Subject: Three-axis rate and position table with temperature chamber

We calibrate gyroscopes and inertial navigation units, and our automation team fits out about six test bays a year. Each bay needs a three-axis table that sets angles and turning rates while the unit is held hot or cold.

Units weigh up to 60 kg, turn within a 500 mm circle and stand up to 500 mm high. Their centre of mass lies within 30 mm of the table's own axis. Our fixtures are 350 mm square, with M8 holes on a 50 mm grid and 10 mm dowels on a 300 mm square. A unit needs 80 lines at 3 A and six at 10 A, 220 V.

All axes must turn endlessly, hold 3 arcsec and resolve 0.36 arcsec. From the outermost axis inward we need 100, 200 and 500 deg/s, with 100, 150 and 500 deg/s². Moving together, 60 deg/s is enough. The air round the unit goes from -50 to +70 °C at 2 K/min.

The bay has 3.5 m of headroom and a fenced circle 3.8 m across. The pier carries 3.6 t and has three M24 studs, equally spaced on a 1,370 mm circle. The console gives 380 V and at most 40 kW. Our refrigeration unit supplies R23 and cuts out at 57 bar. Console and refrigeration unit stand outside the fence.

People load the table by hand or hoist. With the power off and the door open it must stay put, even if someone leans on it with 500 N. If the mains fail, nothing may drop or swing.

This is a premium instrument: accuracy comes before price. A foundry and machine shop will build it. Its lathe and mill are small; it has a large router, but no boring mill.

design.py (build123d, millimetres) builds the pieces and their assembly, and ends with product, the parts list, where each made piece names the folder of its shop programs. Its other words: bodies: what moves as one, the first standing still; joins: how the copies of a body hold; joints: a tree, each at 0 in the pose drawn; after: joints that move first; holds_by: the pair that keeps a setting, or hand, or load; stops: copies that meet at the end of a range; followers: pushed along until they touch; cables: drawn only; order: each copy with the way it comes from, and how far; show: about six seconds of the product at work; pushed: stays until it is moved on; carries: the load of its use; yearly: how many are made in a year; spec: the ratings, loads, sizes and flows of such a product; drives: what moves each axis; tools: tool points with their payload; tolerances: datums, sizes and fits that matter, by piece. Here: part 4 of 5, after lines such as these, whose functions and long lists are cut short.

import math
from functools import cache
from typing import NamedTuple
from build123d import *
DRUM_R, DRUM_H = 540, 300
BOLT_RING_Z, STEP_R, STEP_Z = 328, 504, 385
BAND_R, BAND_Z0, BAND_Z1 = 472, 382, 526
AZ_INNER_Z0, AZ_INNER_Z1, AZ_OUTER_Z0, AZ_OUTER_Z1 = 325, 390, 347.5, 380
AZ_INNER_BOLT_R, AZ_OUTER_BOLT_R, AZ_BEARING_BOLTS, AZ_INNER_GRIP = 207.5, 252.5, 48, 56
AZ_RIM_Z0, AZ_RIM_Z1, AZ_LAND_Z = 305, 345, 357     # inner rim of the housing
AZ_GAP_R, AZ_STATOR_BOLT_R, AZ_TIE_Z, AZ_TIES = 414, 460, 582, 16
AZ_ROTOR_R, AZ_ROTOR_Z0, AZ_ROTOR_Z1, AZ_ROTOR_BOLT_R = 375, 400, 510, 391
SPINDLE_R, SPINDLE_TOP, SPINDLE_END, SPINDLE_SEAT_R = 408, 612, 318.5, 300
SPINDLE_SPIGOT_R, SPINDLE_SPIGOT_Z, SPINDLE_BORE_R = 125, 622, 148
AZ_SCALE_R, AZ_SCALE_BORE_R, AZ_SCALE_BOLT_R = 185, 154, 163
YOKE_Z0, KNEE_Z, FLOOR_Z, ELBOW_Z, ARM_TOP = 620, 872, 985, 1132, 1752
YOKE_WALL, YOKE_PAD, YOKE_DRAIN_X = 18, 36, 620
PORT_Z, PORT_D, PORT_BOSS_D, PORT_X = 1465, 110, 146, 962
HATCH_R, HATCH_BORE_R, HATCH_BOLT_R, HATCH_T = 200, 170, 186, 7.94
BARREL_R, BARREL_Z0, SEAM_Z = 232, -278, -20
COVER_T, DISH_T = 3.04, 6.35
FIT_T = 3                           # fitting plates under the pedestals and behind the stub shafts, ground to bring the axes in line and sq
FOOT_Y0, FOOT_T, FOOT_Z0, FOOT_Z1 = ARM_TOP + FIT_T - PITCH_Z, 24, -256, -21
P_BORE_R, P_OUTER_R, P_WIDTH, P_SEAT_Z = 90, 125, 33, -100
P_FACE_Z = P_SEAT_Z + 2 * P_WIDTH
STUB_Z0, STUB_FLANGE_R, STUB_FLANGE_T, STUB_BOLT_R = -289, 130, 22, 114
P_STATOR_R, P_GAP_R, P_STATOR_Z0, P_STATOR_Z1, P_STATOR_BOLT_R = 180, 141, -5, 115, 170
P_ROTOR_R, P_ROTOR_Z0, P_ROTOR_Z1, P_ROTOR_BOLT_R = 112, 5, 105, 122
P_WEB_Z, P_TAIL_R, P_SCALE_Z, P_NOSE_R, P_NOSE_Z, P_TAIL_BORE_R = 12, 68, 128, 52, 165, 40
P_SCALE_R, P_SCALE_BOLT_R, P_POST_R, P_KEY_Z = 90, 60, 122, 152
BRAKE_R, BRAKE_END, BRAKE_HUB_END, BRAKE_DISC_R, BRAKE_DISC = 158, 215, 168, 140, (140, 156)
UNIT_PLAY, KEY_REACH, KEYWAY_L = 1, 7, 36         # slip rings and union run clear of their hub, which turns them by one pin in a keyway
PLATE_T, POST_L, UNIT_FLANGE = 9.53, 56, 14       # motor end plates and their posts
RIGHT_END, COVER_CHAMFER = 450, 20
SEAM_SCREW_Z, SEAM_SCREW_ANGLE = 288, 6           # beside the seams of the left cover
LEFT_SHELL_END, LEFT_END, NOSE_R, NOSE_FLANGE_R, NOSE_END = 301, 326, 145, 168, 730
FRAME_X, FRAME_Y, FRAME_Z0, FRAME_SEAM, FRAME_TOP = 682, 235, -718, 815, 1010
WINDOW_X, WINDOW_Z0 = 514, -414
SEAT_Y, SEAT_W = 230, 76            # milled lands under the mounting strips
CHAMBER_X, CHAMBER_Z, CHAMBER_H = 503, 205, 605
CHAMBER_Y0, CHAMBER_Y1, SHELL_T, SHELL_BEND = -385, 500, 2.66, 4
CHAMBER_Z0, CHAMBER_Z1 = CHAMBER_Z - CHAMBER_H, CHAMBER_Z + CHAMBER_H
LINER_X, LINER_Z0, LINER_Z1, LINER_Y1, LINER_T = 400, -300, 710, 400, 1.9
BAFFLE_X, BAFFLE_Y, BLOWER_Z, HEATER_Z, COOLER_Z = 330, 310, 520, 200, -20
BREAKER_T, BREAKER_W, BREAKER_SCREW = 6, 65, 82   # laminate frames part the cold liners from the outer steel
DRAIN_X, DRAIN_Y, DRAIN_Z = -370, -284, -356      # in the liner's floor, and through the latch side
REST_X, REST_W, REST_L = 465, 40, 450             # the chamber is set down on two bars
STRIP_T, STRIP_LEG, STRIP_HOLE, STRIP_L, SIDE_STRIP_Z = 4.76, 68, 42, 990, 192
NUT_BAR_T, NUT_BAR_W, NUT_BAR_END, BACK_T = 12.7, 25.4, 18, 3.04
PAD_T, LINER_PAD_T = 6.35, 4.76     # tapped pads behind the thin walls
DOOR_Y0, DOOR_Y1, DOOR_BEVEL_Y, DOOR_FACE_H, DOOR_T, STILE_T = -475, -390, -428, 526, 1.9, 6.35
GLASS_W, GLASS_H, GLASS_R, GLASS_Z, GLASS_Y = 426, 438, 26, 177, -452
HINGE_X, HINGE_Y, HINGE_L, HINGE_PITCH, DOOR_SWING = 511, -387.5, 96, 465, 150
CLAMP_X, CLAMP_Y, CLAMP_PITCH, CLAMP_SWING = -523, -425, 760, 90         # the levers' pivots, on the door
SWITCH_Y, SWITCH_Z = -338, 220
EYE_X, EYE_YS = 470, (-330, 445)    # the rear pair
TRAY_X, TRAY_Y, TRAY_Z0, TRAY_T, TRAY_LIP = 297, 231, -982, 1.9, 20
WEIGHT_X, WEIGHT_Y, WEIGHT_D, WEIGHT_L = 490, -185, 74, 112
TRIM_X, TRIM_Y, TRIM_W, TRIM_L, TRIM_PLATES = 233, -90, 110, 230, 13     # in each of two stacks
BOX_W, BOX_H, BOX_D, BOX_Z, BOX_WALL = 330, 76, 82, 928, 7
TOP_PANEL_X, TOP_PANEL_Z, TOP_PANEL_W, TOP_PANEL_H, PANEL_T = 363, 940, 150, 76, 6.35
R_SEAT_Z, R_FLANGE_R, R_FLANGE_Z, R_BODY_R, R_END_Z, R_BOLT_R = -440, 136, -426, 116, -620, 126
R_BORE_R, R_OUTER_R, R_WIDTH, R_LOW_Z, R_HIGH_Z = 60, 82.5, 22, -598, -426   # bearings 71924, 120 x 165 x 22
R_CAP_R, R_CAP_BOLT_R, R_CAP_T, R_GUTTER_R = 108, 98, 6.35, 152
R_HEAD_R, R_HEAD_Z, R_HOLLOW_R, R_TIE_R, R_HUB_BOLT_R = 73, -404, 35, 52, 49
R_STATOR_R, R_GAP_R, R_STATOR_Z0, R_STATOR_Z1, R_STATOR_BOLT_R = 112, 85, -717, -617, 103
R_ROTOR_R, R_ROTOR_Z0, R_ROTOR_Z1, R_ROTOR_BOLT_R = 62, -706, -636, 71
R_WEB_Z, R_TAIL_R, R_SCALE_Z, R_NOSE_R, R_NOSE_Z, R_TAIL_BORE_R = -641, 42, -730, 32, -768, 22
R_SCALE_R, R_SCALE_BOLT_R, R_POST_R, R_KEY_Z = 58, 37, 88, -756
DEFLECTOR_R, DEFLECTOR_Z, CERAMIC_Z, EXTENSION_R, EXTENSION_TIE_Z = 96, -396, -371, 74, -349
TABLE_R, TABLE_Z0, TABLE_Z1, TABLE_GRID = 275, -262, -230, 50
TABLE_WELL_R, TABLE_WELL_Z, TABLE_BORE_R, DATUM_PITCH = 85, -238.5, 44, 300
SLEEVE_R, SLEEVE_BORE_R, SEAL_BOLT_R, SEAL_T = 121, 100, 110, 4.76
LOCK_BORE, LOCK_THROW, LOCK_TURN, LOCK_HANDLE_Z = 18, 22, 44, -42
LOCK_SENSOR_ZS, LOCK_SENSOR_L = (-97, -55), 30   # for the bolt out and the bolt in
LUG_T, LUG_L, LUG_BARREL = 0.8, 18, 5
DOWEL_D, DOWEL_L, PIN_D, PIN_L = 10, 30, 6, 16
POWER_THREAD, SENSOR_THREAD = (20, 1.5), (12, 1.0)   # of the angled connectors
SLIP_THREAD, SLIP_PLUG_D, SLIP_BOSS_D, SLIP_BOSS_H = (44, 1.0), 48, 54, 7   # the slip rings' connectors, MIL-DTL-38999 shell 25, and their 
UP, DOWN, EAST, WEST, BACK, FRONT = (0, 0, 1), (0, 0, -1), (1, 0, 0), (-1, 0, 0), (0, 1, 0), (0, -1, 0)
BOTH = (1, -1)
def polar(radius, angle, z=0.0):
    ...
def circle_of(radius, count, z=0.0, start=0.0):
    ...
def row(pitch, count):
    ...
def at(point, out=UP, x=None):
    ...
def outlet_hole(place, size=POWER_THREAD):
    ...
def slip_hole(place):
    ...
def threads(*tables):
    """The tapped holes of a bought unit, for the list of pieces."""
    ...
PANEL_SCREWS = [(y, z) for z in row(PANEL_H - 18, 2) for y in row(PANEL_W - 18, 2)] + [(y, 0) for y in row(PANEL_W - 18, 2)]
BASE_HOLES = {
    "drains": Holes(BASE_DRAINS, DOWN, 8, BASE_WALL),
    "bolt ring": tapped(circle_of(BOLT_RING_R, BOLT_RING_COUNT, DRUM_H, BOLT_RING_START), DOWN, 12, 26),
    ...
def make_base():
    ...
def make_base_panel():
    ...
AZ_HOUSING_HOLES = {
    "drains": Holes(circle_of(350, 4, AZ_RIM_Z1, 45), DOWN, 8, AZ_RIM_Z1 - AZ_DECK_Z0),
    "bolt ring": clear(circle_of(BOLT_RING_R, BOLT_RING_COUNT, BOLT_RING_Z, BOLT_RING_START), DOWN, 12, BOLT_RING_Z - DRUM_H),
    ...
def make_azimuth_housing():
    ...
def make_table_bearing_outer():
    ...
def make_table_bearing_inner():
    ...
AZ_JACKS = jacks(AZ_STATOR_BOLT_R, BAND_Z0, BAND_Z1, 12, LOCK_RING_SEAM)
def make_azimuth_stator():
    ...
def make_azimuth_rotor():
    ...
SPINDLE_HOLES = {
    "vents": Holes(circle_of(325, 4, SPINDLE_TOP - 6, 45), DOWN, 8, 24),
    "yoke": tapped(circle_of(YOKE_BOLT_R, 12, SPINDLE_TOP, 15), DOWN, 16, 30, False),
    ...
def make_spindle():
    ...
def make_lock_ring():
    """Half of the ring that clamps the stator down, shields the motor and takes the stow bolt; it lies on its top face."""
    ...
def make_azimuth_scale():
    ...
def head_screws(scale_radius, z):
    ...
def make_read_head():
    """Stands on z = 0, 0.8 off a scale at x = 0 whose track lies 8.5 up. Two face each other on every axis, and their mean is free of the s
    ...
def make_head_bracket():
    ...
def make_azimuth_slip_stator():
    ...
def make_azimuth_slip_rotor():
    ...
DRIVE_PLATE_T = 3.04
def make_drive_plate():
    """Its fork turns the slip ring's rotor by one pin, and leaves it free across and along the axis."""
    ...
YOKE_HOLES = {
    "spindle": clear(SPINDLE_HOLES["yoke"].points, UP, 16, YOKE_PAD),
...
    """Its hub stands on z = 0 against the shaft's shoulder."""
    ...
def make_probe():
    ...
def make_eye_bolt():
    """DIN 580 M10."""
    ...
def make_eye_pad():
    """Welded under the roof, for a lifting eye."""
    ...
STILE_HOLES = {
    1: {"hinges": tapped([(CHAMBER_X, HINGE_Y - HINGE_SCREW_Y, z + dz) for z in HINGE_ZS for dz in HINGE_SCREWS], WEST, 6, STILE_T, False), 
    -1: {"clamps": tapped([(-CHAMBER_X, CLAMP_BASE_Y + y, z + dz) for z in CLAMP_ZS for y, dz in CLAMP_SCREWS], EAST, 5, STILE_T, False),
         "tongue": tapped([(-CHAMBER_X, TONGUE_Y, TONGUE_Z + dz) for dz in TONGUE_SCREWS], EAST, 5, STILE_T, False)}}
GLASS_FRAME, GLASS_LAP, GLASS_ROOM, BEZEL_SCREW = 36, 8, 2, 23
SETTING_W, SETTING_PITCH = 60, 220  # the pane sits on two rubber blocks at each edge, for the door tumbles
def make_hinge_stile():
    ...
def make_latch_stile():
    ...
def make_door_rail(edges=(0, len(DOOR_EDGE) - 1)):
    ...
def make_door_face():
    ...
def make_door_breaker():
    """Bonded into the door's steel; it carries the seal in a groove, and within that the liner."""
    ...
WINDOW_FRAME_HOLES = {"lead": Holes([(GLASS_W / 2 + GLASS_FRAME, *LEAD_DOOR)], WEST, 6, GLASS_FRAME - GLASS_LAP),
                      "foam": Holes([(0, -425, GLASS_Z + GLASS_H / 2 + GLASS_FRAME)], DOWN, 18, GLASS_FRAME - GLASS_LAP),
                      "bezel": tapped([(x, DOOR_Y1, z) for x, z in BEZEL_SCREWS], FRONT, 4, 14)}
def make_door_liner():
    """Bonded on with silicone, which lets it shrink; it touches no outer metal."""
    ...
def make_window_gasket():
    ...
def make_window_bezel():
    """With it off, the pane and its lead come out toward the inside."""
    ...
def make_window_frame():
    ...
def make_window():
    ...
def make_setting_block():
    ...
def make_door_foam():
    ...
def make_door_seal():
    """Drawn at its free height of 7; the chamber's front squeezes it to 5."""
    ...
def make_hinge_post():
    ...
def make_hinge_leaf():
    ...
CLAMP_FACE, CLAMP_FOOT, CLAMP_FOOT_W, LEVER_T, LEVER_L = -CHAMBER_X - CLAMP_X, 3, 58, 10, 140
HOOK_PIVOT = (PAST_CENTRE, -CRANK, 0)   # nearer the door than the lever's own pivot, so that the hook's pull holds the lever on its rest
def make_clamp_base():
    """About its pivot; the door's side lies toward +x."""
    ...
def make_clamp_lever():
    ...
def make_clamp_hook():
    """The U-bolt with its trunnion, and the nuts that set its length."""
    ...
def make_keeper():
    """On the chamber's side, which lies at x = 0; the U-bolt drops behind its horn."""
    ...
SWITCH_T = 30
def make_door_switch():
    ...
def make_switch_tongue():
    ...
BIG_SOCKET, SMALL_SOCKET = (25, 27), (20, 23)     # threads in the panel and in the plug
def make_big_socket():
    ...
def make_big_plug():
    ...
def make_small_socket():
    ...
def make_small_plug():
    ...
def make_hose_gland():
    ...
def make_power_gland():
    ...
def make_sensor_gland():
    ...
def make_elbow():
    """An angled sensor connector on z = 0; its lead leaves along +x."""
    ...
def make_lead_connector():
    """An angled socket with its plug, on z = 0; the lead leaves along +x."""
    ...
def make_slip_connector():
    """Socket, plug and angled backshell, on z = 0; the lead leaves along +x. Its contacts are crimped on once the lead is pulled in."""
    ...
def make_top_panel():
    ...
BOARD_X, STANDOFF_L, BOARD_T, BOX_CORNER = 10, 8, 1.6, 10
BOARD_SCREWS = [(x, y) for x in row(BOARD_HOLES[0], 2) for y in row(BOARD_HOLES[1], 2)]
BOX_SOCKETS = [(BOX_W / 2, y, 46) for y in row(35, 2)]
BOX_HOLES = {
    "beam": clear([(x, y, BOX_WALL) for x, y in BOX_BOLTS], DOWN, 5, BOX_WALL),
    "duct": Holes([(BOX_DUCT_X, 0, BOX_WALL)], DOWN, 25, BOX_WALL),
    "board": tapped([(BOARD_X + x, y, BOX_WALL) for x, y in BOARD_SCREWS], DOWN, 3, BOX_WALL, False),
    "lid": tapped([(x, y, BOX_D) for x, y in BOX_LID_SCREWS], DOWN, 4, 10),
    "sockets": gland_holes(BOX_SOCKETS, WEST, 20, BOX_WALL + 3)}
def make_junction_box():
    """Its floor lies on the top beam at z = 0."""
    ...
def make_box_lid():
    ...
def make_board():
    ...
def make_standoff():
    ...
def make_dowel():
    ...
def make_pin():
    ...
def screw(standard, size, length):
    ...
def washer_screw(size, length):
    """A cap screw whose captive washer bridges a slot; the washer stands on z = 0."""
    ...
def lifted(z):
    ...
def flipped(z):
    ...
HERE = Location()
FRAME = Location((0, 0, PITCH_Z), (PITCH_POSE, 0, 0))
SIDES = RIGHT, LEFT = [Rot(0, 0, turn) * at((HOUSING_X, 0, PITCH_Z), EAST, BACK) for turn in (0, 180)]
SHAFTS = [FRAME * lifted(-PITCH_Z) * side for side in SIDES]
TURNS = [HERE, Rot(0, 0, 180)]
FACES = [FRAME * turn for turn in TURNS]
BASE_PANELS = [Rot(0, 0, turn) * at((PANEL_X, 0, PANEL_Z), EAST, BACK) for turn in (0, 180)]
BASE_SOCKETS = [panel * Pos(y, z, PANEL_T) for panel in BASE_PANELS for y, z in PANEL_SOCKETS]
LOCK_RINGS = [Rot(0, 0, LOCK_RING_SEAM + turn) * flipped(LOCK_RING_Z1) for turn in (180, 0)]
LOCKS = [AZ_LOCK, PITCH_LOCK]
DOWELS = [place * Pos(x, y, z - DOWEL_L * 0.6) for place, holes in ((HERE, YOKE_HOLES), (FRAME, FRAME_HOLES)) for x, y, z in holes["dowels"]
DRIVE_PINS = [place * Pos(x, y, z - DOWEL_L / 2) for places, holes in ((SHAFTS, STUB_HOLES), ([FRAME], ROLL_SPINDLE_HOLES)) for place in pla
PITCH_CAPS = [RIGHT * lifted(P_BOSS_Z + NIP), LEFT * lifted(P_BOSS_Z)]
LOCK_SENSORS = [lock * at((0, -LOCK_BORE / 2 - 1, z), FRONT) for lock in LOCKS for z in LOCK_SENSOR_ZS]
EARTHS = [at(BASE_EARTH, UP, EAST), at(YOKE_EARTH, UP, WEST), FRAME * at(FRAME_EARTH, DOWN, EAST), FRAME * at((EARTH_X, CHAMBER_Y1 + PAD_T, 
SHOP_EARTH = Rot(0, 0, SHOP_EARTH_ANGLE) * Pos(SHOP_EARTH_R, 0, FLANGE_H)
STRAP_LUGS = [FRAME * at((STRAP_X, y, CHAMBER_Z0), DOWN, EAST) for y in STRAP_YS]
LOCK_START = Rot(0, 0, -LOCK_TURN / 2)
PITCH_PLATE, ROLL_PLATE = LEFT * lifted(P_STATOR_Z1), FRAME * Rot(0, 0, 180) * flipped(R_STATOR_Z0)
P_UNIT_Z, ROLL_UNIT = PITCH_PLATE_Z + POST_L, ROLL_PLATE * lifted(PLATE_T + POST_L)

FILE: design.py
READ_HEADS = [place * turn * Pos(radius, 0, z) for place, radius, z in ((HERE, AZ_SCALE_R, AZ_RIM_Z0), (PITCH_PLATE, P_SCALE_R, PLATE_T), (ROLL_PLATE, R_SCALE_R, PLATE_T)) for turn in TURNS]
POSTS = [plate * Pos(p) for plate, radius in ((PITCH_PLATE, P_POST_R), (ROLL_PLATE, R_POST_R)) for p in circle_of(radius, 4, PLATE_T, 45)]
PLATE_PINS = [side * Pos(p) for side in SIDES for p in plate_pins(P_STATOR_BOLT_R, P_STATOR_Z1)] + [FRAME * Pos(p) for p in plate_pins(R_STATOR_BOLT_R, R_STATOR_Z0)]
KEY_PINS = ([shaft * at((P_TAIL_BORE_R - KEY_REACH + PIN_L / 2, 0, P_KEY_Z), EAST) for shaft in SHAFTS]
            + [FRAME * at((KEY_REACH - R_TAIL_BORE_R - PIN_L / 2, 0, R_KEY_Z), WEST)])
STACK_PINS = [FRAME * Pos(stack_pin(*place)) for place in ((R_HEAD_Z,), (DEFLECTOR_Z, 180), (CERAMIC_Z,), (TABLE_Z0,))]
PITCH_BEARINGS = [side * lifted(P_SEAT_Z + k * P_WIDTH) for side in SIDES for k in (0, 1)]
ROLL_BEARINGS = [FRAME * lifted(z) for z in (R_LOW_Z, R_HIGH_Z - R_WIDTH)]
RIGHT_COVER_AT, DISH_AT, NOSE_AT = RIGHT * flipped(RIGHT_END), LEFT * flipped(LEFT_END), LEFT * flipped(NOSE_END)
SIDE_STRIPS = [face * at((s * CHAMBER_X, -SEAT_Y, SIDE_STRIP_Z), (0, 0, -s), (s, 0, 0)) for face in FACES for s in BOTH]
END_STRIPS = [face * at((0, -SEAT_Y, CHAMBER_Z + s * CHAMBER_H), (s, 0, 0), (0, 0, s)) for face in FACES for s in BOTH]
NUT_BAR = Pos(-SHELL_T - NUT_BAR_T, STRIP_HOLE, 0)
CLEATS = [face * Pos(0, -CLEAT_Y, FRAME_Z0 - CLEAT_H / 2) for face in FACES]
WEIGHTS = [FRAME * at((s * WEIGHT_X, WEIGHT_Y, FRAME_Z0), DOWN) for s in BOTH]
TRIMS = [FRAME * Pos(s * TRIM_X, TRIM_Y, FRAME_Z0 - (k + 1) * PLATE_T) for k in range(TRIM_PLATES) for s in BOTH]
HINGES = [FRAME * Pos(HINGE_X, HINGE_Y, z) for z in HINGE_ZS]
CLAMPS = [FRAME * Pos(CLAMP_X, CLAMP_Y, z) for z in CLAMP_ZS]
HOOKS = [clamp * Pos(HOOK_PIVOT) for clamp in CLAMPS]
KEEPERS = [FRAME * Pos(-CHAMBER_X, KEEPER_Y, z) for z in CLAMP_ZS]
SETTING_BLOCKS = [FRAME * Location((0, (GLASS_Y + DOOR_Y1) / 2, GLASS_Z), (0, 90 * k, 0)) * Pos(x, 0, (GLASS_H, GLASS_W)[k % 2] / 2 + GLASS_LAP) for k in range(4) for x in row(SETTING_PITCH, 2)]
EYES = [(s * EYE_X, y) for y in EYE_YS for s in BOTH]
SWITCH, TONGUE = FRAME * Pos(-CHAMBER_X, SWITCH_Y, SWITCH_Z), FRAME * Pos(-CHAMBER_X, TONGUE_Y, TONGUE_Z)
BOX, TOP_PANEL = FRAME * at((0, -FRAME_Y, BOX_Z), FRONT, EAST), FRAME * at((TOP_PANEL_X, -FRAME_Y, TOP_PANEL_Z), FRONT, EAST)
BOARD = BOX * Pos(BOARD_X, 0, BOX_WALL + STANDOFF_L)
SMALL_SOCKETS = [TOP_PANEL * Pos(x, 0, PANEL_T) for x in TOP_SOCKETS] + [BOX * at(p, EAST, BACK) for p in BOX_SOCKETS]
ELBOWS = [FRAME * at((CHAMBER_X, *LEAD_SHELL), EAST, DOWN), FRAME * at((-CHAMBER_X, *LEAD_SWITCH), WEST, UP), FRAME * at((*LEAD_ROOF, CHAMBER_Z1), UP, WEST), FRAME * at((CHAMBER_X, *LEAD_DOOR), EAST, DOWN),
          RIGHT * BRAKE_OUTLET]
BLOWER = FRAME * at((0, CHAMBER_Y1, BLOWER_Z), BACK, EAST)
OUTLETS = [*[side * P_MOTOR_OUTLET for side in SIDES], FRAME * R_MOTOR_OUTLET, FRAME * HEATER_OUTLET, BLOWER * BLOWER_OUTLET]
SLIP_OUTLETS = [*[LEFT * lifted(P_UNIT_Z) * place for place in P_SLIP_OUTLETS], ROLL_UNIT * R_SLIP_OUTLET]
PROBE_PLACES = [FRAME * at((x, CHAMBER_Y1 + PAD_T, z), BACK, EAST) for x, z in PROBES]
WALL_TUBES = [FRAME * at((x, LINER_Y1, z), BACK) for x, z in WALL_DUCTS]
DRAIN_FITTINGS = [*[FRAME * at((x, y, z - GUTTER_T), DOWN) for x, y, z in GUTTER_DRAINS], FRAME * at((-CHAMBER_X, DRAIN_Y, DRAIN_Z), WEST)]
LINER_PADS = [FRAME * at((0, LINER_Y1 + LINER_T + LINER_PAD_T, 0), FRONT, EAST), FRAME * at((0, LINER_Y1 + LINER_T, 0), BACK, WEST)]
COMBS = [FRAME * Pos(0, CHAMBER_Y1, z) for z in COMB_ZS]
GROMMETS = [comb * at((x, COMB_REACH, z), out) for comb, z, out in zip(COMBS, (BACK_T, 0), (DOWN, UP)) for x in COMB_XS]
TABLE_COVER = FRAME * lifted(TABLE_WELL_Z + GASKET_FITTED)
DSUBS = [FRAME * place for place in TABLE_SOCKETS]


def into(places, holes, above):
    """Screws for these holes, on each of these places, with their heads so far above the holes' mouths."""
    out = -Vector(holes.along)
    return [place * at(Vector(p) + out * above, out) for place in places for p in holes.points]


def on(places, points, out):
    return [place * at(p, out) for place in places for p in points]


CAP, BUTTON, GRUB, WITH_WASHER = "ISO4762", "ISO7380", "ISO4026", "ISO10644"
HIGH_TENSILE = 60                   # screws so long or longer, which hold motors, hubs and weights, are black class 12.9; the others A2-70
SCREWS = {   # name: standard, size, length, body, places. The axes shake: all but the earth screws go in with medium thread-locker.
    "Base earth screw": (CAP, 6, 10, "base", [lug * lifted(LUG_T) for lug in (EARTHS[0], SHOP_EARTH)]),
    "Yoke earth screw": (CAP, 6, 10, "yoke", [EARTHS[1] * lifted(LUG_T)]),
    "Frame earth screw": (CAP, 6, 10, "frame", [lug * lifted(LUG_T) for lug in EARTHS[2:] + STRAP_LUGS[:1]]),
    "Door earth screw": (CAP, 6, 10, "door", [STRAP_LUGS[1] * lifted(LUG_T)]),
    "Panel screw": (CAP, 5, 16, "base", on(BASE_PANELS, [(y, z, PANEL_T) for y, z in PANEL_SCREWS], UP)),
    "Slip ring screw": (CAP, 8, 25, "base", into([HERE], BASE_HOLES["slip ring"], 12)),
    "Bolt ring screw": (CAP, 12, 50, "base", into([HERE], BASE_HOLES["bolt ring"], BOLT_RING_Z - DRUM_H)),
    "Outer race screw": (CAP, 8, 60, "base", into([HERE], AZ_HOUSING_HOLES["bearing"], AZ_OUTER_Z1 - AZ_OUTER_Z0)),
    "Stator tie screw": (CAP, 12, 220, "base", into([HERE], AZ_HOUSING_HOLES["stator"], AZ_TIE_Z - BAND_Z0)),
    "Bracket screw": (CAP, 6, 16, "base", into([HERE], AZ_HOUSING_HOLES["bracket"], PANEL_T)),
    "Azimuth head screw": (CAP, 3, 20, "base", on(READ_HEADS[:2], head_screws(0, 15), UP)),
    "Inner race screw": (CAP, 8, 70, "yoke", into([HERE], SPINDLE_HOLES["bearing"], AZ_INNER_GRIP)),
    "Azimuth rotor screw": (CAP, 8, 130, "yoke", into([HERE], SPINDLE_HOLES["rotor"], AZ_ROTOR_Z1 - AZ_ROTOR_Z0)),
    "Azimuth scale screw": (CAP, 5, 16, "yoke", into([HERE], SPINDLE_HOLES["scale"], 6)),
    "Drive plate screw": (CAP, 6, 12, "yoke", into([HERE], SPINDLE_HOLES["drive plate"], DRIVE_PLATE_T)),
    "Yoke screw": (CAP, 16, 60, "yoke", into([HERE], SPINDLE_HOLES["yoke"], YOKE_PAD)),
    "Hatch screw": (BUTTON, 5, 16, "yoke", into([HERE], YOKE_HOLES["hatch"], HATCH_T)),
    "Lock screw": (CAP, 6, 16, "yoke", into(LOCKS, LOCK_BODY_HOLES["feet"], 0)),
    "Foot screw": (CAP, 12, 50, "yoke", into([HERE], YOKE_HOLES["housings"], FIT_T + FOOT_T)),
    "Blanking screw": (GRUB, 10, 10, "yoke", into(SIDES, HOUSING_HOLES["lifting"], 0)),
    "Pitch cap screw": (CAP, 8, 25, "yoke", on(PITCH_CAPS, [(x, y, PLATE_T) for x, y, _ in HOUSING_HOLES["cap"].points], UP)),
    "Pitch stator screw": (CAP, 8, 150, "yoke", into(SIDES, HOUSING_HOLES["stator"], PITCH_PLATE_Z - P_STATOR_Z0)),
    "Pitch head screw": (CAP, 3, 20, "yoke", on(READ_HEADS[2:4], head_screws(0, 15), UP)),
    "Pitch post screw": (CAP, 8, 80, "yoke", [post * lifted(POST_L + UNIT_FLANGE) for post in POSTS[:4]]),
    "Union screw": (CAP, 8, 30, "yoke", into([RIGHT], BRAKE_THREADS, UNIT_FLANGE)),
    "Cover screw": (BUTTON, 5, 10, "yoke", [side * at(polar(BARREL_R, a, COVER_SCREW_Z), polar(1, a)) for side in SIDES for a in COVER_ANGLES]),
    "Seam screw": (BUTTON, 4, 8, "yoke", [LEFT * at(polar(BARREL_R, s * a, SEAM_SCREW_Z), polar(1, s * a)) for s in BOTH for a in SEAM_ANGLES]),
    "Nose screw": (BUTTON, 5, 10, "yoke", into([DISH_AT], LEFT_DISH_HOLES[0], COVER_T)),
    "Fan screw": (BUTTON, 4, 12, "yoke", on([NOSE_AT * lifted(-1.6)], FAN_SCREWS, DOWN)),
    "Shaft screw": (CAP, 12, 50, "frame", [seat for s in BOTH for seat in into([FRAME], FRAME_HOLES[f"shaft {s}"], FIT_T + STUB_FLANGE_T)]),
    "Pitch hub screw": (CAP, 8, 65, "frame", into(SHAFTS, STUB_HOLES["hub"], P_WEB_Z - STUB_END)),
    "Pitch rotor screw": (CAP, 6, 110, "frame", into(SHAFTS, PITCH_HUB_HOLES["rotor"], P_ROTOR_Z1 - P_ROTOR_Z0)),
    "Pitch scale screw": (CAP, 5, 16, "frame", into(SHAFTS[1:], PITCH_HUB_HOLES["scale"], 6)),
    "Brake screw": (CAP, 8, 60, "frame", into(SHAFTS[:1], PITCH_HUB_HOLES["brake"], BRAKE_HUB_END - P_SCALE_Z)),
    "Beam screw": (CAP, 12, 50, "frame", into([FRAME], FRAME_HOLES["beam"], BEAM_PAD_Z - FRAME_SEAM)),
    "Well screw": (BUTTON, 4, 8, "frame", on([FRAME * lid * lifted(TRAY_T) for lid in LIDS], LID_SCREWS, UP)),
    "Frame strip screw": (WITH_WASHER, 10, 25, "frame", on(SIDE_STRIPS, [(STRIP_HOLE, STRIP_T, z) for z in SIDE_SCREWS], BACK) + on(END_STRIPS, [(STRIP_HOLE, STRIP_T, z) for z in END_SCREWS], BACK)),
    "Chamber strip screw": (WITH_WASHER, 10, 20, "frame", on(SIDE_STRIPS, [(STRIP_T, STRIP_HOLE, z) for z in SIDE_SCREWS_IN], EAST) + on(END_STRIPS, [(STRIP_T, STRIP_HOLE, z) for z in END_SCREWS_IN], EAST)),
    "Tray screw": (CAP, 5, 10, "frame", into([FRAME], FRAME_HOLES["tray"], TRAY_T)),
    "Cleat screw": (CAP, 5, 35, "frame", into([FRAME], FRAME_HOLES["cleats"], CLEAT_H)),
    "Tray wall screw": (BUTTON, 4, 8, "frame", into(CLEATS, CLEAT_HOLES["wall"], TRAY_T)),
    "Weight screw": (CAP, 12, 100, "frame", into([FRAME], FRAME_HOLES["weights"], WEIGHT_SEAT)),
    "Trim screw": (CAP, 12, 140, "frame", into([FRAME], FRAME_HOLES["trim"], TRIM_PLATES * PLATE_T)),
    "Lock eye screw": (CAP, 6, 20, "frame", into([FRAME], FRAME_HOLES["lock eye"], LOCK_EYE_FOOT)),
    "Cartridge screw": (CAP, 8, 30, "frame", into([FRAME], FRAME_HOLES["roll"], R_TOP_Z - R_SEAT_Z)),
    "Roll cap screw": (CAP, 5, 16, "frame", into([FRAME], ROLL_HOUSING_HOLES["cap"], R_HIGH_Z - R_TOP_Z + R_CAP_T)),
    "Roll stator screw": (CAP, 6, 120, "frame", into([FRAME], ROLL_HOUSING_HOLES["stator"], R_STATOR_Z1 - R_STATOR_Z0 + PLATE_T)),
    "Roll head screw": (CAP, 3, 20, "frame", on(READ_HEADS[4:], head_screws(0, 15), UP)),
    "Roll post screw": (CAP, 8, 80, "frame", [post * lifted(POST_L + UNIT_FLANGE) for post in POSTS[4:]]),
    "Seal screw": (CAP, 5, 20, "frame", on([FRAME * lifted(LINER_Z0 + SEAL_T)], SEAL_SCREWS, UP)),
    "Baffle screw": (BUTTON, 4, 8, "frame", on([FRAME], [(x, LINER_Y1 - LINER_T, z) for x, z in BAFFLE_SCREWS], FRONT)),
    "Coil screw": (BUTTON, 4, 8, "frame", on([FRAME], [(x, LINER_Y1 - 2, z) for x, z in COIL_SCREWS], FRONT)),
    "Blower screw": (CAP, 6, 16, "frame", into([FRAME], BACK_HOLES["blower"], BLOWER_FLANGE)),
    "Valve screw": (CAP, 6, 16, "frame", into([FRAME], BACK_HOLES["valve"], VALVE_FLANGE)),
    "Breaker screw": (BUTTON, 4, 10, "frame", into([FRAME], FRONT_HOLES["breaker"], BREAKER_T)),
    "Hinge screw": (BUTTON, 6, 16, "frame", into([FRAME], SHELL_HOLES[1]["hinges"], LEAF_SEAT)),
    "Keeper screw": (BUTTON, 5, 12, "frame", into([FRAME], SHELL_HOLES[-1]["keepers"], CLAMP_FOOT)),
    "Switch screw": (CAP, 5, 40, "frame", into([FRAME], SHELL_HOLES[-1]["switch"], SWITCH_T)),
    "Box screw": (CAP, 5, 16, "frame", into([FRAME], BEAM_HOLES["box"], BOX_WALL)),
    "Board screw": (CAP, 3, 6, "frame", on([BOARD], [(x, y, BOARD_T) for x, y in BOARD_SCREWS], UP)),
    "Box lid screw": (BUTTON, 4, 8, "frame", into([BOX], BOX_HOLES["lid"], TRAY_T)),
    "Top panel screw": (CAP, 5, 16, "frame", into([FRAME], BEAM_HOLES["panel"], PANEL_T)),
    "Leaf screw": (BUTTON, 6, 12, "door", into([FRAME], STILE_HOLES[1]["hinges"], LEAF_SEAT)),
    "Clamp screw": (BUTTON, 5, 10, "door", into([FRAME], STILE_HOLES[-1]["clamps"], CLAMP_FOOT) + into([FRAME], STILE_HOLES[-1]["tongue"], 3)),
    "Bezel screw": (BUTTON, 4, 16, "door", into([FRAME], WINDOW_FRAME_HOLES["bezel"], 2 * DOOR_T + GASKET_FITTED)),
    "Roll hub screw": (CAP, 6, 60, "table", into([FRAME], ROLL_SPINDLE_HOLES["hub"], R_LOW_Z + 2 - R_WEB_Z)),
    "Roll rotor screw": (CAP, 5, 80, "table", into([FRAME], ROLL_HUB_HOLES["rotor"], R_ROTOR_Z1 - R_ROTOR_Z0)),
    "Roll scale screw": (CAP, 4, 12, "table", into([FRAME], ROLL_HUB_HOLES["scale"], 6)),
    "Extension screw": (CAP, 8, 70, "table", into([FRAME], ROLL_SPINDLE_HOLES["ties"], EXTENSION_TIE_Z - R_HEAD_Z)),

    "Table screw": (CAP, 8, 30, "table", into([FRAME], EXTENSION_HOLES["table"], TABLE_BOLT_Z - TABLE_Z0)),
    "Table cover screw": (BUTTON, 4, 12, "table", into([FRAME], TABLE_HOLES["cover"], GASKET_FITTED + TABLE_COVER_T)),
}


def each(places, piece):
    return [place * piece for place in places]


def pins(middles):
    return each([place * lifted(-PIN_L / 2) for place in middles], make_pin())


def screws(name):
    standard, size, length, _, places = SCREWS[name]
    return each(places, washer_screw(size, length) if standard == WITH_WASHER else screw(standard, size, length))


if __name__ == "__main__":
    assembly = Compound(children=[
        HERE * make_base(),  # Base-1
        *each(BASE_PANELS, make_base_panel()),  # Base panel
        *each(BASE_SOCKETS[:-2], make_big_socket()),  # Base socket
        *each(BASE_SOCKETS[:-2], make_big_plug()),  # Base plug
        *each(BASE_SOCKETS[-2:], make_big_socket()),  # Coolant nipple
        *each(BASE_SOCKETS[-2:], make_big_plug()),  # Coolant coupling
        HERE * make_azimuth_housing(),  # Azimuth housing-1
        HERE * make_table_bearing_outer(),  # Azimuth outer race-1
        HERE * make_table_bearing_inner(),  # Azimuth inner race-1
        HERE * make_azimuth_stator(),  # Azimuth stator-1
        HERE * make_azimuth_rotor(),  # Azimuth rotor-1
        HERE * make_spindle(),  # Azimuth spindle-1
        *each(LOCK_RINGS, make_lock_ring()),  # Lock ring half
        flipped(SPINDLE_END) * make_azimuth_scale(),  # Azimuth scale-1
        *each(READ_HEADS, make_read_head()),  # Read head
        *each([turn * lifted(AZ_RIM_Z0) for turn in TURNS], make_head_bracket()),  # Head bracket
        HERE * make_azimuth_slip_stator(),  # Azimuth slip ring case-1
        HERE * make_azimuth_slip_rotor(),  # Azimuth slip ring shaft-1
        lifted(SPINDLE_SPIGOT_Z) * make_drive_plate(),  # Drive plate-1
        HERE * make_yoke(),  # Yoke-1
        lifted(FLOOR_Z) * make_hatch(),  # Hub cover-1
        at((PORT_X, 0, PORT_Z), EAST) * make_port_cap(),  # Port cap-1
        at((-PORT_X, 0, PORT_Z), WEST) * make_port_vent(),  # Port vent-1
        *each(LOCKS, make_lock_body()),  # Lock body
        *each([lock * LOCK_START for lock in LOCKS], make_lock_bolt()),  # Lock bolt
        *each([lock * LOCK_START * at((0, 0, LOCK_HANDLE_Z), BACK) for lock in LOCKS], make_lock_handle()),  # Lock handle
        *each([lock * lifted(LOCK_RING_Z) for lock in LOCKS], make_friction_ring()),  # Friction ring
        *each(LOCK_SENSORS, make_lock_sensor()),  # Lock sensor
        FRAME * LOCK_EYE * make_lock_eye(),  # Lock eye-1
        *each(DOWELS, make_dowel()),  # Dowel
        *each(DRIVE_PINS, make_dowel()),  # Drive pin
        *pins(PLATE_PINS),  # Plate pin
        *pins(KEY_PINS),  # Key pin
        *pins(STACK_PINS),  # Stack pin
        *each(SIDES, make_foot_plate()),  # Foot plate
        *each([shaft * lifted(STUB_Z0 - FIT_T) for shaft in SHAFTS], make_flange_plate()),  # Flange plate
        *each(SIDES, make_pitch_housing()),  # Pitch housing
        *each(PITCH_BEARINGS, make_pitch_bearing_outer()),  # Pitch outer race
        *each(PITCH_BEARINGS, make_pitch_bearing_inner()),  # Pitch inner race
        *each([RIGHT * lifted(z) for z in (P_SHOULDER_Z, P_FACE_Z)], make_bearing_shim()),  # Bearing shim
        *each(PITCH_CAPS, make_pitch_cap()),  # Pitch cap
        *each(SHAFTS, make_stub_shaft()),  # Stub shaft
        *each(SHAFTS, make_pitch_hub()),  # Pitch hub
        *each(SIDES, make_pitch_stator()),  # Pitch stator
        *each(SHAFTS, make_pitch_rotor()),  # Pitch rotor
        PITCH_PLATE * make_pitch_plate(),  # Pitch end plate-1
        SHAFTS[1] * lifted(P_SCALE_Z) * make_pitch_scale(),  # Pitch scale-1
        *each(POSTS, make_post()),  # Post
        RIGHT * make_brake_case(),  # Brake case-1
        SHAFTS[0] * make_brake_hub(),  # Brake hub-1
        RIGHT * lifted(BRAKE_END) * make_union_stator(),  # Union case-1
        SHAFTS[0] * lifted(BRAKE_END) * make_union_rotor(),  # Union shaft-1
        LEFT * lifted(P_UNIT_Z) * make_pitch_slip_stator(),  # Pitch slip ring case-1
        SHAFTS[1] * lifted(P_UNIT_Z) * make_pitch_slip_rotor(),  # Pitch slip ring shaft-1
        RIGHT_COVER_AT * make_right_cover(),  # Right cover-1
        *each([LEFT, LEFT * Rot(0, 0, 180)], make_left_shell()),  # Left cover half
        DISH_AT * make_left_dish(),  # Left cover dish-1
        NOSE_AT * make_nose_cover(),  # Slip ring cover-1
        NOSE_AT * lifted(COVER_T) * make_cover_fan(),  # Cover fan-1
        NOSE_AT * lifted(-1.6) * make_fan_guard(),  # Fan guard-1
        FRAME * make_frame(),  # Frame-1
        *each([FRAME * Pos(s * REST_X, 0, WINDOW_Z0) for s in BOTH], make_chamber_rest()),  # Chamber rest
        FRAME * make_top_beam(),  # Top beam-1
        *each([FRAME * lid for lid in LIDS], make_well_lid()),  # Well lid
        FRAME * make_tray(),  # Drive box-1
        *each(FACES, make_tray_wall()),  # Drive box wall
        *each(CLEATS, make_cleat()),  # Cleat
        *each(WEIGHTS, make_balance_weight()),  # Balance weight
        *each(TRIMS, make_trim_plate()),  # Trim plate
        FRAME * make_roll_housing(),  # Roll housing-1
        *each(ROLL_BEARINGS, make_roll_bearing_outer()),  # Roll outer race
        *each(ROLL_BEARINGS, make_roll_bearing_inner()),  # Roll inner race
        FRAME * lifted(R_LOW_Z + R_WIDTH) * make_outer_spacer(),  # Outer spacer-1
        FRAME * lifted(R_LOW_Z + R_WIDTH) * make_inner_spacer(),  # Inner spacer-1
        FRAME * lifted(R_HIGH_Z) * make_roll_cap(),  # Roll cap-1
        FRAME * make_roll_spindle(),  # Roll spindle-1
        FRAME * make_roll_hub(),  # Roll hub-1
        FRAME * make_roll_stator(),  # Roll stator-1
        FRAME * make_roll_rotor(),  # Roll rotor-1
        ROLL_PLATE * make_roll_plate(),  # Roll end plate-1
        FRAME * flipped(R_SCALE_Z) * make_roll_scale(),  # Roll scale-1
        ROLL_UNIT * make_roll_slip_stator(),  # Roll slip ring case-1
        ROLL_UNIT * make_roll_slip_rotor(),  # Roll slip ring shaft-1
        FRAME * make_deflector(),  # Deflector-1
        FRAME * lifted(SHAFT_HEATER_Z) * make_shaft_heater(),  # Shaft heater-1
        FRAME * lifted(DEFLECTOR_Z) * make_ceramic_ring(),  # Ceramic ring-1
        FRAME * make_extension(),  # Extension-1
        FRAME * make_table(),  # Table-1
        FRAME * lifted(TABLE_WELL_Z) * make_table_gasket(),  # Table gasket-1
        TABLE_COVER * make_table_cover(),  # Table cover-1
        *each(DSUBS[::2], make_dsub()),  # Signal socket
        DSUBS[1] * make_dsub(),  # Power socket-1
        *each(into([FRAME], TABLE_HOLES["sockets"], 1), make_jack_post()),  # Jack post
        FRAME * make_hinge_shell(),  # Hinge side shell-1
        FRAME * make_latch_shell(),  # Latch side shell-1
        *each([strip_at * NUT_BAR for strip_at in SIDE_STRIPS], make_side_nut_bar()),  # Side nut bar
        *each([strip_at * NUT_BAR for strip_at in END_STRIPS], make_end_nut_bar()),  # End nut bar
        *each(SIDE_STRIPS, make_side_strip()),  # Side strip
        *each(END_STRIPS, make_end_strip()),  # End strip
        FRAME * make_chamber_front(),  # Chamber front-1
        FRAME * make_chamber_breaker(),  # Chamber breaker-1
        FRAME * make_chamber_back(),  # Chamber back-1
        FRAME * make_liner(),  # Liner-1
        *each([FRAME * Pos(x, 0, 0) for x in (LINER_X, -LINER_X - LINER_T)], make_liner_side()),  # Liner side
        *each(WALL_TUBES, make_wall_tube()),  # Wall tube
        WALL_TUBES[0] * make_blower_seal(),  # Blower seal-1
        *each([FRAME * at((x, SHELL_Y1, z), BACK) for x, z in POUR_PORTS], make_pour_plug()),  # Pour plug
        FRAME * at((DRAIN_X, DRAIN_Y, LINER_Z0 - LINER_T), DOWN) * make_drain_nipple(),  # Drain nipple-1
        *each(DRAIN_FITTINGS, make_drain_fitting()),  # Drain fitting
        FRAME * lifted(CHAMBER_Z0 + SHELL_T) * make_sleeve(),  # Floor sleeve-1
        FRAME * lifted(LINER_Z0) * make_seal_plate(),  # Seal plate-1
        FRAME * lifted(LINER_Z0 + SEAL_T) * make_shaft_seal(),  # Shaft seal-1
        *each([FRAME * at((CHAMBER_X - SHELL_T, HINGE_Y + HINGE_SCREW_Y, z), WEST, BACK) for z in HINGE_ZS], make_hinge_pad()),  # Hinge pad
        *each([FRAME * at((SHELL_T - CHAMBER_X, KEEPER_Y, z), EAST, BACK) for z in CLAMP_ZS], make_clamp_pad()),  # Clamp pad
        FRAME * at((SHELL_T - CHAMBER_X, SWITCH_Y, SWITCH_Z - 12), EAST, BACK) * make_switch_pad(),  # Switch pad-1
        FRAME * at((0, SHELL_Y1, BLOWER_Z), FRONT, EAST) * make_blower_pad(),  # Blower pad-1
        FRAME * at((0, CHAMBER_Y1, PROBE_Z), BACK, EAST) * make_probe_pad(),  # Probe pad-1
        FRAME * at((VALVE_X, SHELL_Y1, COOLER_Z), FRONT, EAST) * make_valve_pad(),  # Valve pad-1
        *each(LINER_PADS, make_liner_pad()),  # Liner pad
        *each(COMBS, make_cable_comb()),  # Cable comb
        *each(GROMMETS, make_grommet()),  # Grommet
        *each([*EARTHS, *STRAP_LUGS, SHOP_EARTH], make_earth_lug()),  # Earth lug
        *each([lug * flipped(-t) for lug, t in zip(STRAP_LUGS, (SHELL_T, DOOR_T))], make_earth_pad()),  # Earth pad
        FRAME * make_chamber_foam(),  # Chamber insulation-1
        FRAME * make_baffle(),  # Baffle-1
        FRAME * Pos(0, LINER_Y1, COOLER_Z) * make_cooler(),  # Cooler-1
        FRAME * at((VALVE_X, CHAMBER_Y1, COOLER_Z), BACK, EAST) * make_expansion_unit(),  # Expansion unit-1
        FRAME * Pos(0, LINER_Y1, HEATER_Z) * make_heater(),  # Heater-1
        BLOWER * make_blower_motor(),  # Blower motor-1
        BLOWER * flipped(14 - BLOWER_SHAFT) * make_blower_wheel(),  # Blower wheel-1
        PROBE_PLACES[0] * make_probe(),  # Air sensor-1
        PROBE_PLACES[1] * make_probe(),  # Thermostat-1
        *each([FRAME * Pos(x, y, CHAMBER_Z1) for x, y in EYES], make_eye_bolt()),  # Lifting eye
        *each([FRAME * at((x, y, CHAMBER_Z1 - SHELL_T), EAST, DOWN) for x, y in EYES], make_eye_pad()),  # Eye pad
        FRAME * make_door_face(),  # Door face-1
        *each([FRAME * Location((0, 0, CHAMBER_Z), (0, turn, 0)) for turn in (0, 180)], make_door_rail()),  # Door rail
        FRAME * make_hinge_stile(),  # Hinge stile-1
        FRAME * make_latch_stile(),  # Latch stile-1
        FRAME * make_door_breaker(),  # Door breaker-1
        FRAME * make_door_liner(),  # Door liner-1
        FRAME * make_window_frame(),  # Window frame-1
        *each(SETTING_BLOCKS, make_setting_block()),  # Setting block
        FRAME * make_window(),  # Window-1
        FRAME * make_window_gasket(),  # Window gasket-1
        FRAME * make_window_bezel(),  # Window bezel-1
        FRAME * make_door_foam(),  # Door insulation-1
        FRAME * make_door_seal(),  # Door seal-1
        *each(HINGES, make_hinge_post()),  # Hinge post
        *each(HINGES, make_hinge_leaf()),  # Hinge leaf
        *each(CLAMPS, make_clamp_base()),  # Clamp base
        *each(CLAMPS, make_clamp_lever()),  # Clamp lever
        *each(HOOKS, make_clamp_hook()),  # Clamp hook
        *each(KEEPERS, make_keeper()),  # Keeper
        SWITCH * make_door_switch(),  # Door switch-1
        TONGUE * make_switch_tongue(),  # Switch tongue-1
        *each(ELBOWS, make_elbow()),  # Elbow connector
        *each(OUTLETS, make_lead_connector()),  # Lead connector
        SLIP_OUTLETS[0] * make_slip_connector(),  # Signal connector-1
        SLIP_OUTLETS[1] * make_slip_connector(),  # Power connector-1
        SLIP_OUTLETS[2] * make_slip_connector(),  # Test line connector-1
        *each(into([FRAME], FRAME_HOLES["hoses"], 0), make_hose_gland()),  # Hose gland
        *each(into([FRAME], BEAM_HOLES["power glands"], 0), make_power_gland()),  # Power gland
        *each(into([FRAME], BEAM_HOLES["sensor glands"], 0), make_sensor_gland()),  # Sensor gland
        TOP_PANEL * make_top_panel(),  # Top panel-1
        *each(SMALL_SOCKETS, make_small_socket()),  # Top socket
        *each(SMALL_SOCKETS, make_small_plug()),  # Top plug
        BOX * make_junction_box(),  # Junction box-1
        BOX * lifted(BOX_D) * make_box_lid(),  # Junction box lid-1
        *each([BOARD * Pos(x, y, -STANDOFF_L) for x, y in BOARD_SCREWS], make_standoff()),  # Standoff
        BOARD * make_board(),  # Interlock board-1
        *screws("Base earth screw"),  # Base earth screw
        *screws("Yoke earth screw"),  # Yoke earth screw
        *screws("Frame earth screw"),  # Frame earth screw
        *screws("Door earth screw"),  # Door earth screw
        *screws("Panel screw"),  # Panel screw
        *screws("Slip ring screw"),  # Slip ring screw
        *screws("Bolt ring screw"),  # Bolt ring screw
        *screws("Outer race screw"),  # Outer race screw
        *screws("Stator tie screw"),  # Stator tie screw
        *screws("Bracket screw"),  # Bracket screw
        *screws("Azimuth head screw"),  # Azimuth head screw
        *screws("Inner race screw"),  # Inner race screw
        *screws("Azimuth rotor screw"),  # Azimuth rotor screw
        *screws("Azimuth scale screw"),  # Azimuth scale screw
        *screws("Drive plate screw"),  # Drive plate screw
        *screws("Yoke screw"),  # Yoke screw
        *screws("Hatch screw"),  # Hatch screw
        *screws("Lock screw"),  # Lock screw
        *screws("Foot screw"),  # Foot screw
        *screws("Blanking screw"),  # Blanking screw
        *screws("Pitch cap screw"),  # Pitch cap screw
        *screws("Pitch stator screw"),  # Pitch stator screw
        *screws("Pitch head screw"),  # Pitch head screw
        *screws("Pitch post screw"),  # Pitch post screw
        *screws("Union screw"),  # Union screw
        *screws("Cover screw"),  # Cover screw
        *screws("Seam screw"),  # Seam screw
        *screws("Nose screw"),  # Nose screw
        *screws("Fan screw"),  # Fan screw
        *screws("Shaft screw"),  # Shaft screw
        *screws("Pitch hub screw"),  # Pitch hub screw
        *screws("Pitch rotor screw"),  # Pitch rotor screw
        *screws("Pitch scale screw"),  # Pitch scale screw
        *screws("Brake screw"),  # Brake screw
        *screws("Beam screw"),  # Beam screw
        *screws("Well screw"),  # Well screw
        *screws("Frame strip screw"),  # Frame strip screw
        *screws("Chamber strip screw"),  # Chamber strip screw
        *screws("Tray screw"),  # Tray screw
        *screws("Cleat screw"),  # Cleat screw
        *screws("Tray wall screw"),  # Tray wall screw
        *screws("Weight screw"),  # Weight screw
        *screws("Trim screw"),  # Trim screw
        *screws("Lock eye screw"),  # Lock eye screw
        *screws("Cartridge screw"),  # Cartridge screw
        *screws("Roll cap screw"),  # Roll cap screw
        *screws("Roll stator screw"),  # Roll stator screw
        *screws("Roll head screw"),  # Roll head screw
        *screws("Roll post screw"),  # Roll post screw
        *screws("Seal screw"),  # Seal screw
        *screws("Baffle screw"),  # Baffle screw
        *screws("Coil screw"),  # Coil screw
        *screws("Blower screw"),  # Blower screw
        *screws("Valve screw"),  # Valve screw
        *screws("Breaker screw"),  # Breaker screw
        *screws("Hinge screw"),  # Hinge screw
        *screws("Clamp screw"),  # Clamp screw
        *screws("Switch screw"),  # Switch screw
        *screws("Box screw"),  # Box screw
        *screws("Board screw"),  # Board screw
        *screws("Box lid screw"),  # Box lid screw
        *screws("Top panel screw"),  # Top panel screw
        *screws("Leaf screw"),  # Leaf screw
        *screws("Keeper screw"),  # Keeper screw
        *screws("Bezel screw"),  # Bezel screw
        *screws("Roll hub screw"),  # Roll hub screw
        *screws("Roll rotor screw"),  # Roll rotor screw
        *screws("Roll scale screw"),  # Roll scale screw
        *screws("Extension screw"),  # Extension screw
        *screws("Table screw"),  # Table screw
        *screws("Table cover screw"),  # Table cover screw
    ])


# ================================================================ the product
WHITE, GREY, RED, BLACK = "#e6eae2 paint", "#b4b8b2 paint", "#8c0c1c paint", "black paint"
IRON, CAST_AL, PLATE_AL, SHEET_AL = "cast iron", "aluminium A356", "aluminium 6061-T6", "aluminium 5052-H32"
MILD, SHAFT_STEEL, STAINLESS, SHEET_STEEL = "mild steel S235", "alloy steel 42CrMo4", "stainless steel 304", "steel DC01"
MADE = {   # name: material, finish
    "Base": (IRON, WHITE), "Base panel": (PLATE_AL, BLACK), "Azimuth housing": (IRON, WHITE), "Azimuth spindle": (IRON, "cast iron"), "Lock ring half": (CAST_AL, WHITE),
    "Head bracket": (PLATE_AL, "aluminium"), "Drive plate": (STAINLESS, "stainless steel"), "Yoke": (CAST_AL, WHITE), "Hub cover": (PLATE_AL, WHITE),
    "Lock body": (PLATE_AL, WHITE), "Lock bolt": ("stainless steel 303", "stainless steel"), "Lock eye": ("steel C45", "blackened steel"),
    "Pitch housing": (IRON, WHITE), "Pitch cap": (MILD, "blackened steel"), "Bearing shim": (STAINLESS, "stainless steel"),
    "Stub shaft": (SHAFT_STEEL, "steel"), "Pitch hub": ("steel C45", "steel"), "Pitch end plate": (PLATE_AL, "aluminium"),
    "Post": (PLATE_AL, "aluminium"), "Right cover": (SHEET_AL, WHITE), "Left cover half": (SHEET_AL, WHITE), "Left cover dish": (SHEET_AL, WHITE), "Slip ring cover": (SHEET_AL, WHITE),
    "Frame": (CAST_AL, WHITE), "Top beam": (CAST_AL, WHITE), "Well lid": (SHEET_STEEL, WHITE), "Drive box": (SHEET_STEEL, WHITE), "Drive box wall": (SHEET_STEEL, WHITE),
    "Cleat": (PLATE_AL, "aluminium"), "Balance weight": ("stainless steel 303", "stainless steel"), "Trim plate": (MILD, "blackened steel"),
    "Roll housing": ("steel C45", "zinc steel"), "Outer spacer": ("steel C45", "steel"), "Inner spacer": ("steel C45", "steel"), "Roll cap": (MILD, "zinc steel"), "Roll spindle": (SHAFT_STEEL, "steel"),
    "Roll hub": ("steel C45", "steel"), "Roll end plate": (PLATE_AL, "aluminium"), "Deflector": (STAINLESS, "stainless steel"), "Extension": (STAINLESS, "stainless steel"),
    "Table": (PLATE_AL, "dark grey anodised aluminium"), "Table gasket": ("silicone", "red silicone"), "Table cover": (STAINLESS, "stainless steel"),
    "Hinge side shell": (SHEET_STEEL, GREY), "Latch side shell": (SHEET_STEEL, GREY), "Side nut bar": (MILD, GREY), "End nut bar": (MILD, GREY), "Side strip": (MILD, WHITE), "End strip": (MILD, WHITE),
    "Chamber front": (STAINLESS, "stainless steel"), "Chamber back": (MILD, GREY), "Liner": (STAINLESS, "stainless steel"), "Liner side": (STAINLESS, "stainless steel"),
    "Floor sleeve": ("phenolic laminate", "brown plastic"), "Seal plate": (STAINLESS, "stainless steel"), "Baffle": (STAINLESS, "stainless steel"), "Eye pad": (MILD, GREY),
    "Hinge pad": (MILD, GREY), "Clamp pad": (MILD, GREY), "Switch pad": (MILD, GREY), "Blower pad": (MILD, GREY), "Probe pad": (MILD, GREY), "Earth pad": (MILD, GREY),
    "Liner pad": (STAINLESS, "stainless steel"), "Cable comb": (SHEET_STEEL, GREY),
    "Door face": (SHEET_STEEL, GREY), "Door rail": (SHEET_STEEL, RED), "Hinge stile": (MILD, RED), "Latch stile": (MILD, RED), "Door liner": (STAINLESS, "stainless steel"),
    "Window frame": ("phenolic laminate", "black plastic"), "Top panel": (PLATE_AL, BLACK), "Junction box": (PLATE_AL, GREY), "Junction box lid": (SHEET_STEEL, GREY), "Interlock board": ("FR4", "green plastic"),
    "Foot plate": (MILD, WHITE), "Flange plate": (MILD, "steel"), "Chamber rest": ("phenolic laminate", "brown plastic"), "Valve pad": (MILD, GREY),

    "Chamber breaker": ("phenolic laminate", "black plastic"), "Door breaker": ("phenolic laminate", "black plastic"), "Wall tube": ("phenolic laminate", "brown plastic"),
    "Window gasket": ("silicone", "black rubber"), "Window bezel": (STAINLESS, "stainless steel")}


def bought(name, finish, grams, material="steel", tappings=()):
    return {"bought": name, "finish": finish, "material": material, "grams": grams, **({"threads": list(tappings)} if tappings else {})}


def thread(male, d, pitch, z0, z1):
    return {"male": male, "d": d, "pitch": pitch, "from": [0, 0, z0], "to": [0, 0, z1]}


def socket_threads(size, coupling):
    return [thread(True, size, 1.5, 0, -10), thread(True, coupling, 1.0, 4, 18)]


def plug_threads(_, coupling):
    return [thread(False, coupling, 1.0, 6, 18)]


AZ_BEARING, AZ_MOTOR = "axial angular-contact ball bearing ZKLDF 395", "frameless torque motor 944 x 144, 1000 N m continuous, 2600 N m peak, 560 V 9 A, with thermistors"
P_BEARING, P_MOTOR = "greased angular-contact ball bearing 71936 P4", "frameless torque motor 360 x 120, 200 N m continuous, 650 N m peak, 560 V 3.4 A, with thermistors"
R_BEARING, R_MOTOR = "sealed angular-contact ball bearing 71924 P4", "frameless torque motor 224 x 100, 45 N m continuous, 100 N m peak, 560 V 3 A, with thermistors"
AZ_SLIP, P_SLIP, R_SLIP = "slip ring 160 ways, 112 x 3 A, 24 x 25 A, 24 data, with a two-way union for refrigerant R23, 64 bar", "slip ring 128 ways, 100 x 3 A, 16 x 25 A, 12 data", "slip ring 89 ways, 82 x 3 A, 7 x 10 A"
UNION, BRAKE = "two-way rotary union for refrigerant R23, 64 bar", "spring-applied brake 600 N m, through bore, 24 V 90 W to release"
HINGE, CLAMP = "stainless friction hinge 96 x 92, 7 N m, with a stop", "toggle latch clamp 3 kN with an adjustable U-bolt, locks 4 degrees past centre"
FOAM, OLIVE = "two-part polyurethane foam resin, poured", "#3c4030 paint"
BOUGHT = {
    "Base socket": bought("round panel socket M27 x 1, signal or 630 V 30 A power insert, mounted by M25 x 1.5", OLIVE, 45, "aluminium", socket_threads(*BIG_SOCKET)),
    "Base plug": bought("keyed round plug M27 x 1 with cable clamp", OLIVE, 130, "aluminium", plug_threads(*BIG_SOCKET)),
    "Coolant nipple": bought("self-sealing refrigerant bulkhead nipple M25 x 1.5", "brass", 110, "brass", socket_threads(*BIG_SOCKET)),
    "Coolant coupling": bought("self-sealing refrigerant hose coupling", "brass", 320, "brass", plug_threads(*BIG_SOCKET)),
    "Azimuth outer race": bought(AZ_BEARING, "steel", 11000), "Azimuth inner race": bought(AZ_BEARING, "steel", 20000),
    "Azimuth stator": bought(AZ_MOTOR, "blackened steel", 145000, tappings=threads(AZ_JACKS)), "Azimuth rotor": bought(AZ_MOTOR, "steel", 75000),
    "Azimuth scale": bought("absolute optical encoder ring 370, 26 bit", "stainless steel", 1700),
    "Read head": bought("absolute optical encoder read head 5 V 0.25 A, BiSS", "black plastic", 18, "aluminium"),
    "Azimuth slip ring case": bought(AZ_SLIP, "aluminium", 12000, "aluminium"), "Azimuth slip ring shaft": bought(AZ_SLIP, "brass", 11000),
    "Port cap": bought("ribbed push-in rubber cap for a 110 hole", "black rubber", 260, "rubber"), "Port vent": bought("ribbed push-in rubber filter vent for a 110 hole", "black rubber", 160, "rubber"),
    "Lock handle": bought("ball lever 16 x 58, M6", "stainless steel", 26, tappings=[thread(True, 6, 1.0, 8, -6)]), "Friction ring": bought("O-ring 14 x 2 NBR", "black rubber", 0.2, "rubber"),
    "Lock sensor": bought("inductive proximity sensor M8 x 1, 2 mm, 24 V", "nickel", 12, "brass", [thread(True, 8, 1.0, 0, LOCK_SENSOR_L)]),
    "Earth lug": bought("serrated ring terminal M6 for 6 mm2", "zinc steel", 3, "copper"), "Grommet": bought("silicone grommet for an 18 hole, grips 12", "black rubber", 2, "silicone"),
    "Shaft seal": bought("silicone V-ring VA-150", "black rubber", 30, "silicone"),
    "Pitch outer race": bought(P_BEARING, "steel", 2300), "Pitch inner race": bought(P_BEARING, "steel", 1900),
    "Pitch stator": bought(P_MOTOR, "copper", 27000, tappings=threads(P_JACKS, outlet_hole(P_MOTOR_OUTLET))), "Pitch rotor": bought(P_MOTOR, "blackened steel", 15000),
    "Pitch scale": bought("absolute optical encoder ring 180, 26 bit", "stainless steel", 850),
    "Brake case": bought(BRAKE, "blackened steel", 33000, tappings=threads(BRAKE_THREADS, outlet_hole(BRAKE_OUTLET, SENSOR_THREAD))), "Brake hub": bought(BRAKE, "steel", 4000),
    "Union case": bought(UNION, "stainless steel", 9000), "Union shaft": bought(UNION, "stainless steel", 5000),
    "Pitch slip ring case": bought(P_SLIP, "aluminium", 16000, "aluminium", threads(*map(slip_hole, P_SLIP_OUTLETS))), "Pitch slip ring shaft": bought(P_SLIP, "brass", 8000),
    "Cover fan": bought("axial fan 120 x 38 with a tapped aluminium frame, 24 V 5 W", "black paint", 390, "aluminium", threads(FAN_THREADS)), "Fan guard": bought("wire fan guard 120", "chrome", 35),
    "Roll outer race": bought(R_BEARING, "steel", 650), "Roll inner race": bought(R_BEARING, "steel", 500),
    "Roll stator": bought(R_MOTOR, "copper", 9000, tappings=threads(R_JACKS, outlet_hole(R_MOTOR_OUTLET))), "Roll rotor": bought(R_MOTOR, "blackened steel", 4600),
    "Roll scale": bought("absolute optical encoder ring 116, 26 bit", "stainless steel", 380),
    "Roll slip ring case": bought(R_SLIP, "aluminium", 4200, "aluminium", threads(slip_hole(R_SLIP_OUTLET))), "Roll slip ring shaft": bought(R_SLIP, "brass", 1300),
    "Shaft heater": bought("self-regulating ring heater 24 V 15 W with thermal fuse", "red silicone", 10, "silicone"),
    "Ceramic ring": bought("ground zirconia insulating ring 148 x 84 x 25", "white plastic", 1650, "ceramic"),
    "Signal socket": bought("sealed D-sub socket, shell D, 50 ways, 3 A", "zinc steel", 22), "Power socket": bought("sealed D-sub socket, shell D, 24W7, seven power contacts 250 V 10 A", "zinc steel", 30),
    "Jack post": bought("female jack post M3 x 7 for D-sub", "nickel", 1, "brass", [thread(True, 3, 0.5, 0, -JACK_POST_L), thread(False, 3, 0.5, JACK_POST_H, 1)]),
    "Blower seal": bought("silicone shaft seal 12 x 22 x 7", "red silicone", 2, "silicone"), "Pour plug": bought("blind silicone grommet for a 25 hole", "black rubber", 5, "silicone"),
    "Drain nipple": bought("stainless weld nipple for an 8 hose", "stainless steel", 7, STAINLESS),
    "Drain fitting": bought("push-in fitting M12 x 1 for 8 tube, with a hose tail", "nickel", 18, "brass", [thread(True, *SENSOR_THREAD, 0, -7)]),
    "Expansion unit": bought("thermostatic expansion valve 3 kW with a suction-line heat exchanger, in an insulated case", GREY, 3500),
    "Chamber insulation": bought(FOAM, "yellow foam", 17000, "foam"), "Door insulation": bought(FOAM, "yellow foam", 3000, "foam"),
    "Cooler": bought("finned evaporator coil 560 x 220, 3 kW, for refrigerant R23, 64 bar", "copper", 6000, "copper"),
    "Heater": bought("finned air heater 230 V 3000 W with thermal fuse, earthed sheath, feet and heat shield", "stainless steel", 3000),
    "Blower motor": bought("long-shaft oven fan motor 230 V 90 W", "black paint", 2800, tappings=[thread(True, 8, 1.25, 14 - BLOWER_SHAFT, -BLOWER_SHAFT), *threads(outlet_hole(BLOWER_OUTLET))]),
    "Blower wheel": bought("stainless centrifugal wheel 200 x 62, its thread tightens as it turns", "stainless steel", 850, tappings=[thread(False, 8, 1.25, 0, 16)]),
    "Air sensor": bought("screw-in Pt100 probe 6 x 165 with a 4 to 20 mA transmitter, M12 x 1", "stainless steel", 110, tappings=[thread(True, 12, 1.0, 0, -10)]),
    "Thermostat": bought("screw-in rod thermostat, opens at 85 C, 24 V 2 A", "stainless steel", 120, tappings=[thread(True, 12, 1.0, 0, -10)]),
    "Lifting eye": bought("eye bolt DIN 580 M10", "zinc steel", 100, tappings=[thread(True, 10, 1.5, 0, -17)]),
    "Window": bought("four-pane toughened insulating glass 442 x 454, heated 24 V 20 W", "clear", 11000, "glass"),
    "Setting block": bought("self-adhesive silicone glazing block 60 x 60 x 2", "black rubber", 8, "silicone"),
    "Door seal": bought("hollow silicone door seal 22 x 7 with a push-in foot, joined to a frame, with a self-regulating heating wire 24 V 40 W", "black rubber", 350, "silicone"),
    "Hinge post": bought(HINGE, "stainless steel", 380), "Hinge leaf": bought(HINGE, "stainless steel", 320),
    "Clamp base": bought(CLAMP, "zinc steel", 120), "Clamp lever": bought(CLAMP, RED, 150), "Clamp hook": bought(CLAMP, "zinc steel", 75),
    "Keeper": bought("catch plate for a toggle latch clamp", "zinc steel", 100),
    "Door switch": bought("guard-locking tongue safety switch, two channels, locked by a spring, 24 V 8 W to release", "black plastic", 300, "plastic"), "Switch tongue": bought("actuator for a tongue safety switch", "stainless steel", 40),
    "Elbow connector": bought("angled panel connector M12 x 1, Y-coded, with its keyed plug, 4 x 6 A and 4 x 0.5 A", "nickel", 30, "brass", [thread(True, 12, 1.0, 0, -7)]),
    "Lead connector": bought("angled round connector M20 x 1.5 with its keyed plug, signal or 630 V 30 A power insert", "nickel", 150, "brass", [thread(True, *POWER_THREAD, 0, -8)]),
    **{f"{name} connector": bought(f"angled round connector MIL-DTL-38999 shell 25, M44 x 1, with its plug, key {key}, {ways}", "nickel", 300, "aluminium", [thread(True, *SLIP_THREAD, 0, -8)])
       for name, key, ways in (("Signal", "N", "128 ways, 5 A"), ("Power", "A", "19 ways, 600 V 23 A"), ("Test line", "B", "101 ways, 92 x 5 A and 9 x 13 A, 250 V"))},
    **{f"{name} gland": bought(f"cable gland M{size} x 1.5, grips {grips}", "nickel", 2 * size, "brass", [thread(True, size, 1.5, 0, -8)])
       for name, size, grips in (("Hose", 25, "13 to 18"), ("Power", 20, "6 to 12"), ("Sensor", 12, "3 to 6.5"))},
    "Top socket": bought("round panel socket M23 x 1, 12 ways, mounted by M20 x 1.5", "blackened steel", 28, "aluminium", socket_threads(*SMALL_SOCKET)),
    "Top plug": bought("keyed round plug M23 x 1 with cable clamp", "blackened steel", 60, "aluminium", plug_threads(*SMALL_SOCKET)),
    **{name: {"bought": f"ISO2338 {DOWEL_D}x{DOWEL_L}"} for name in ("Dowel", "Drive pin")},
    **{name: {"bought": f"ISO2338 {PIN_D}x{PIN_L}"} for name in ("Plate pin", "Key pin", "Stack pin")},
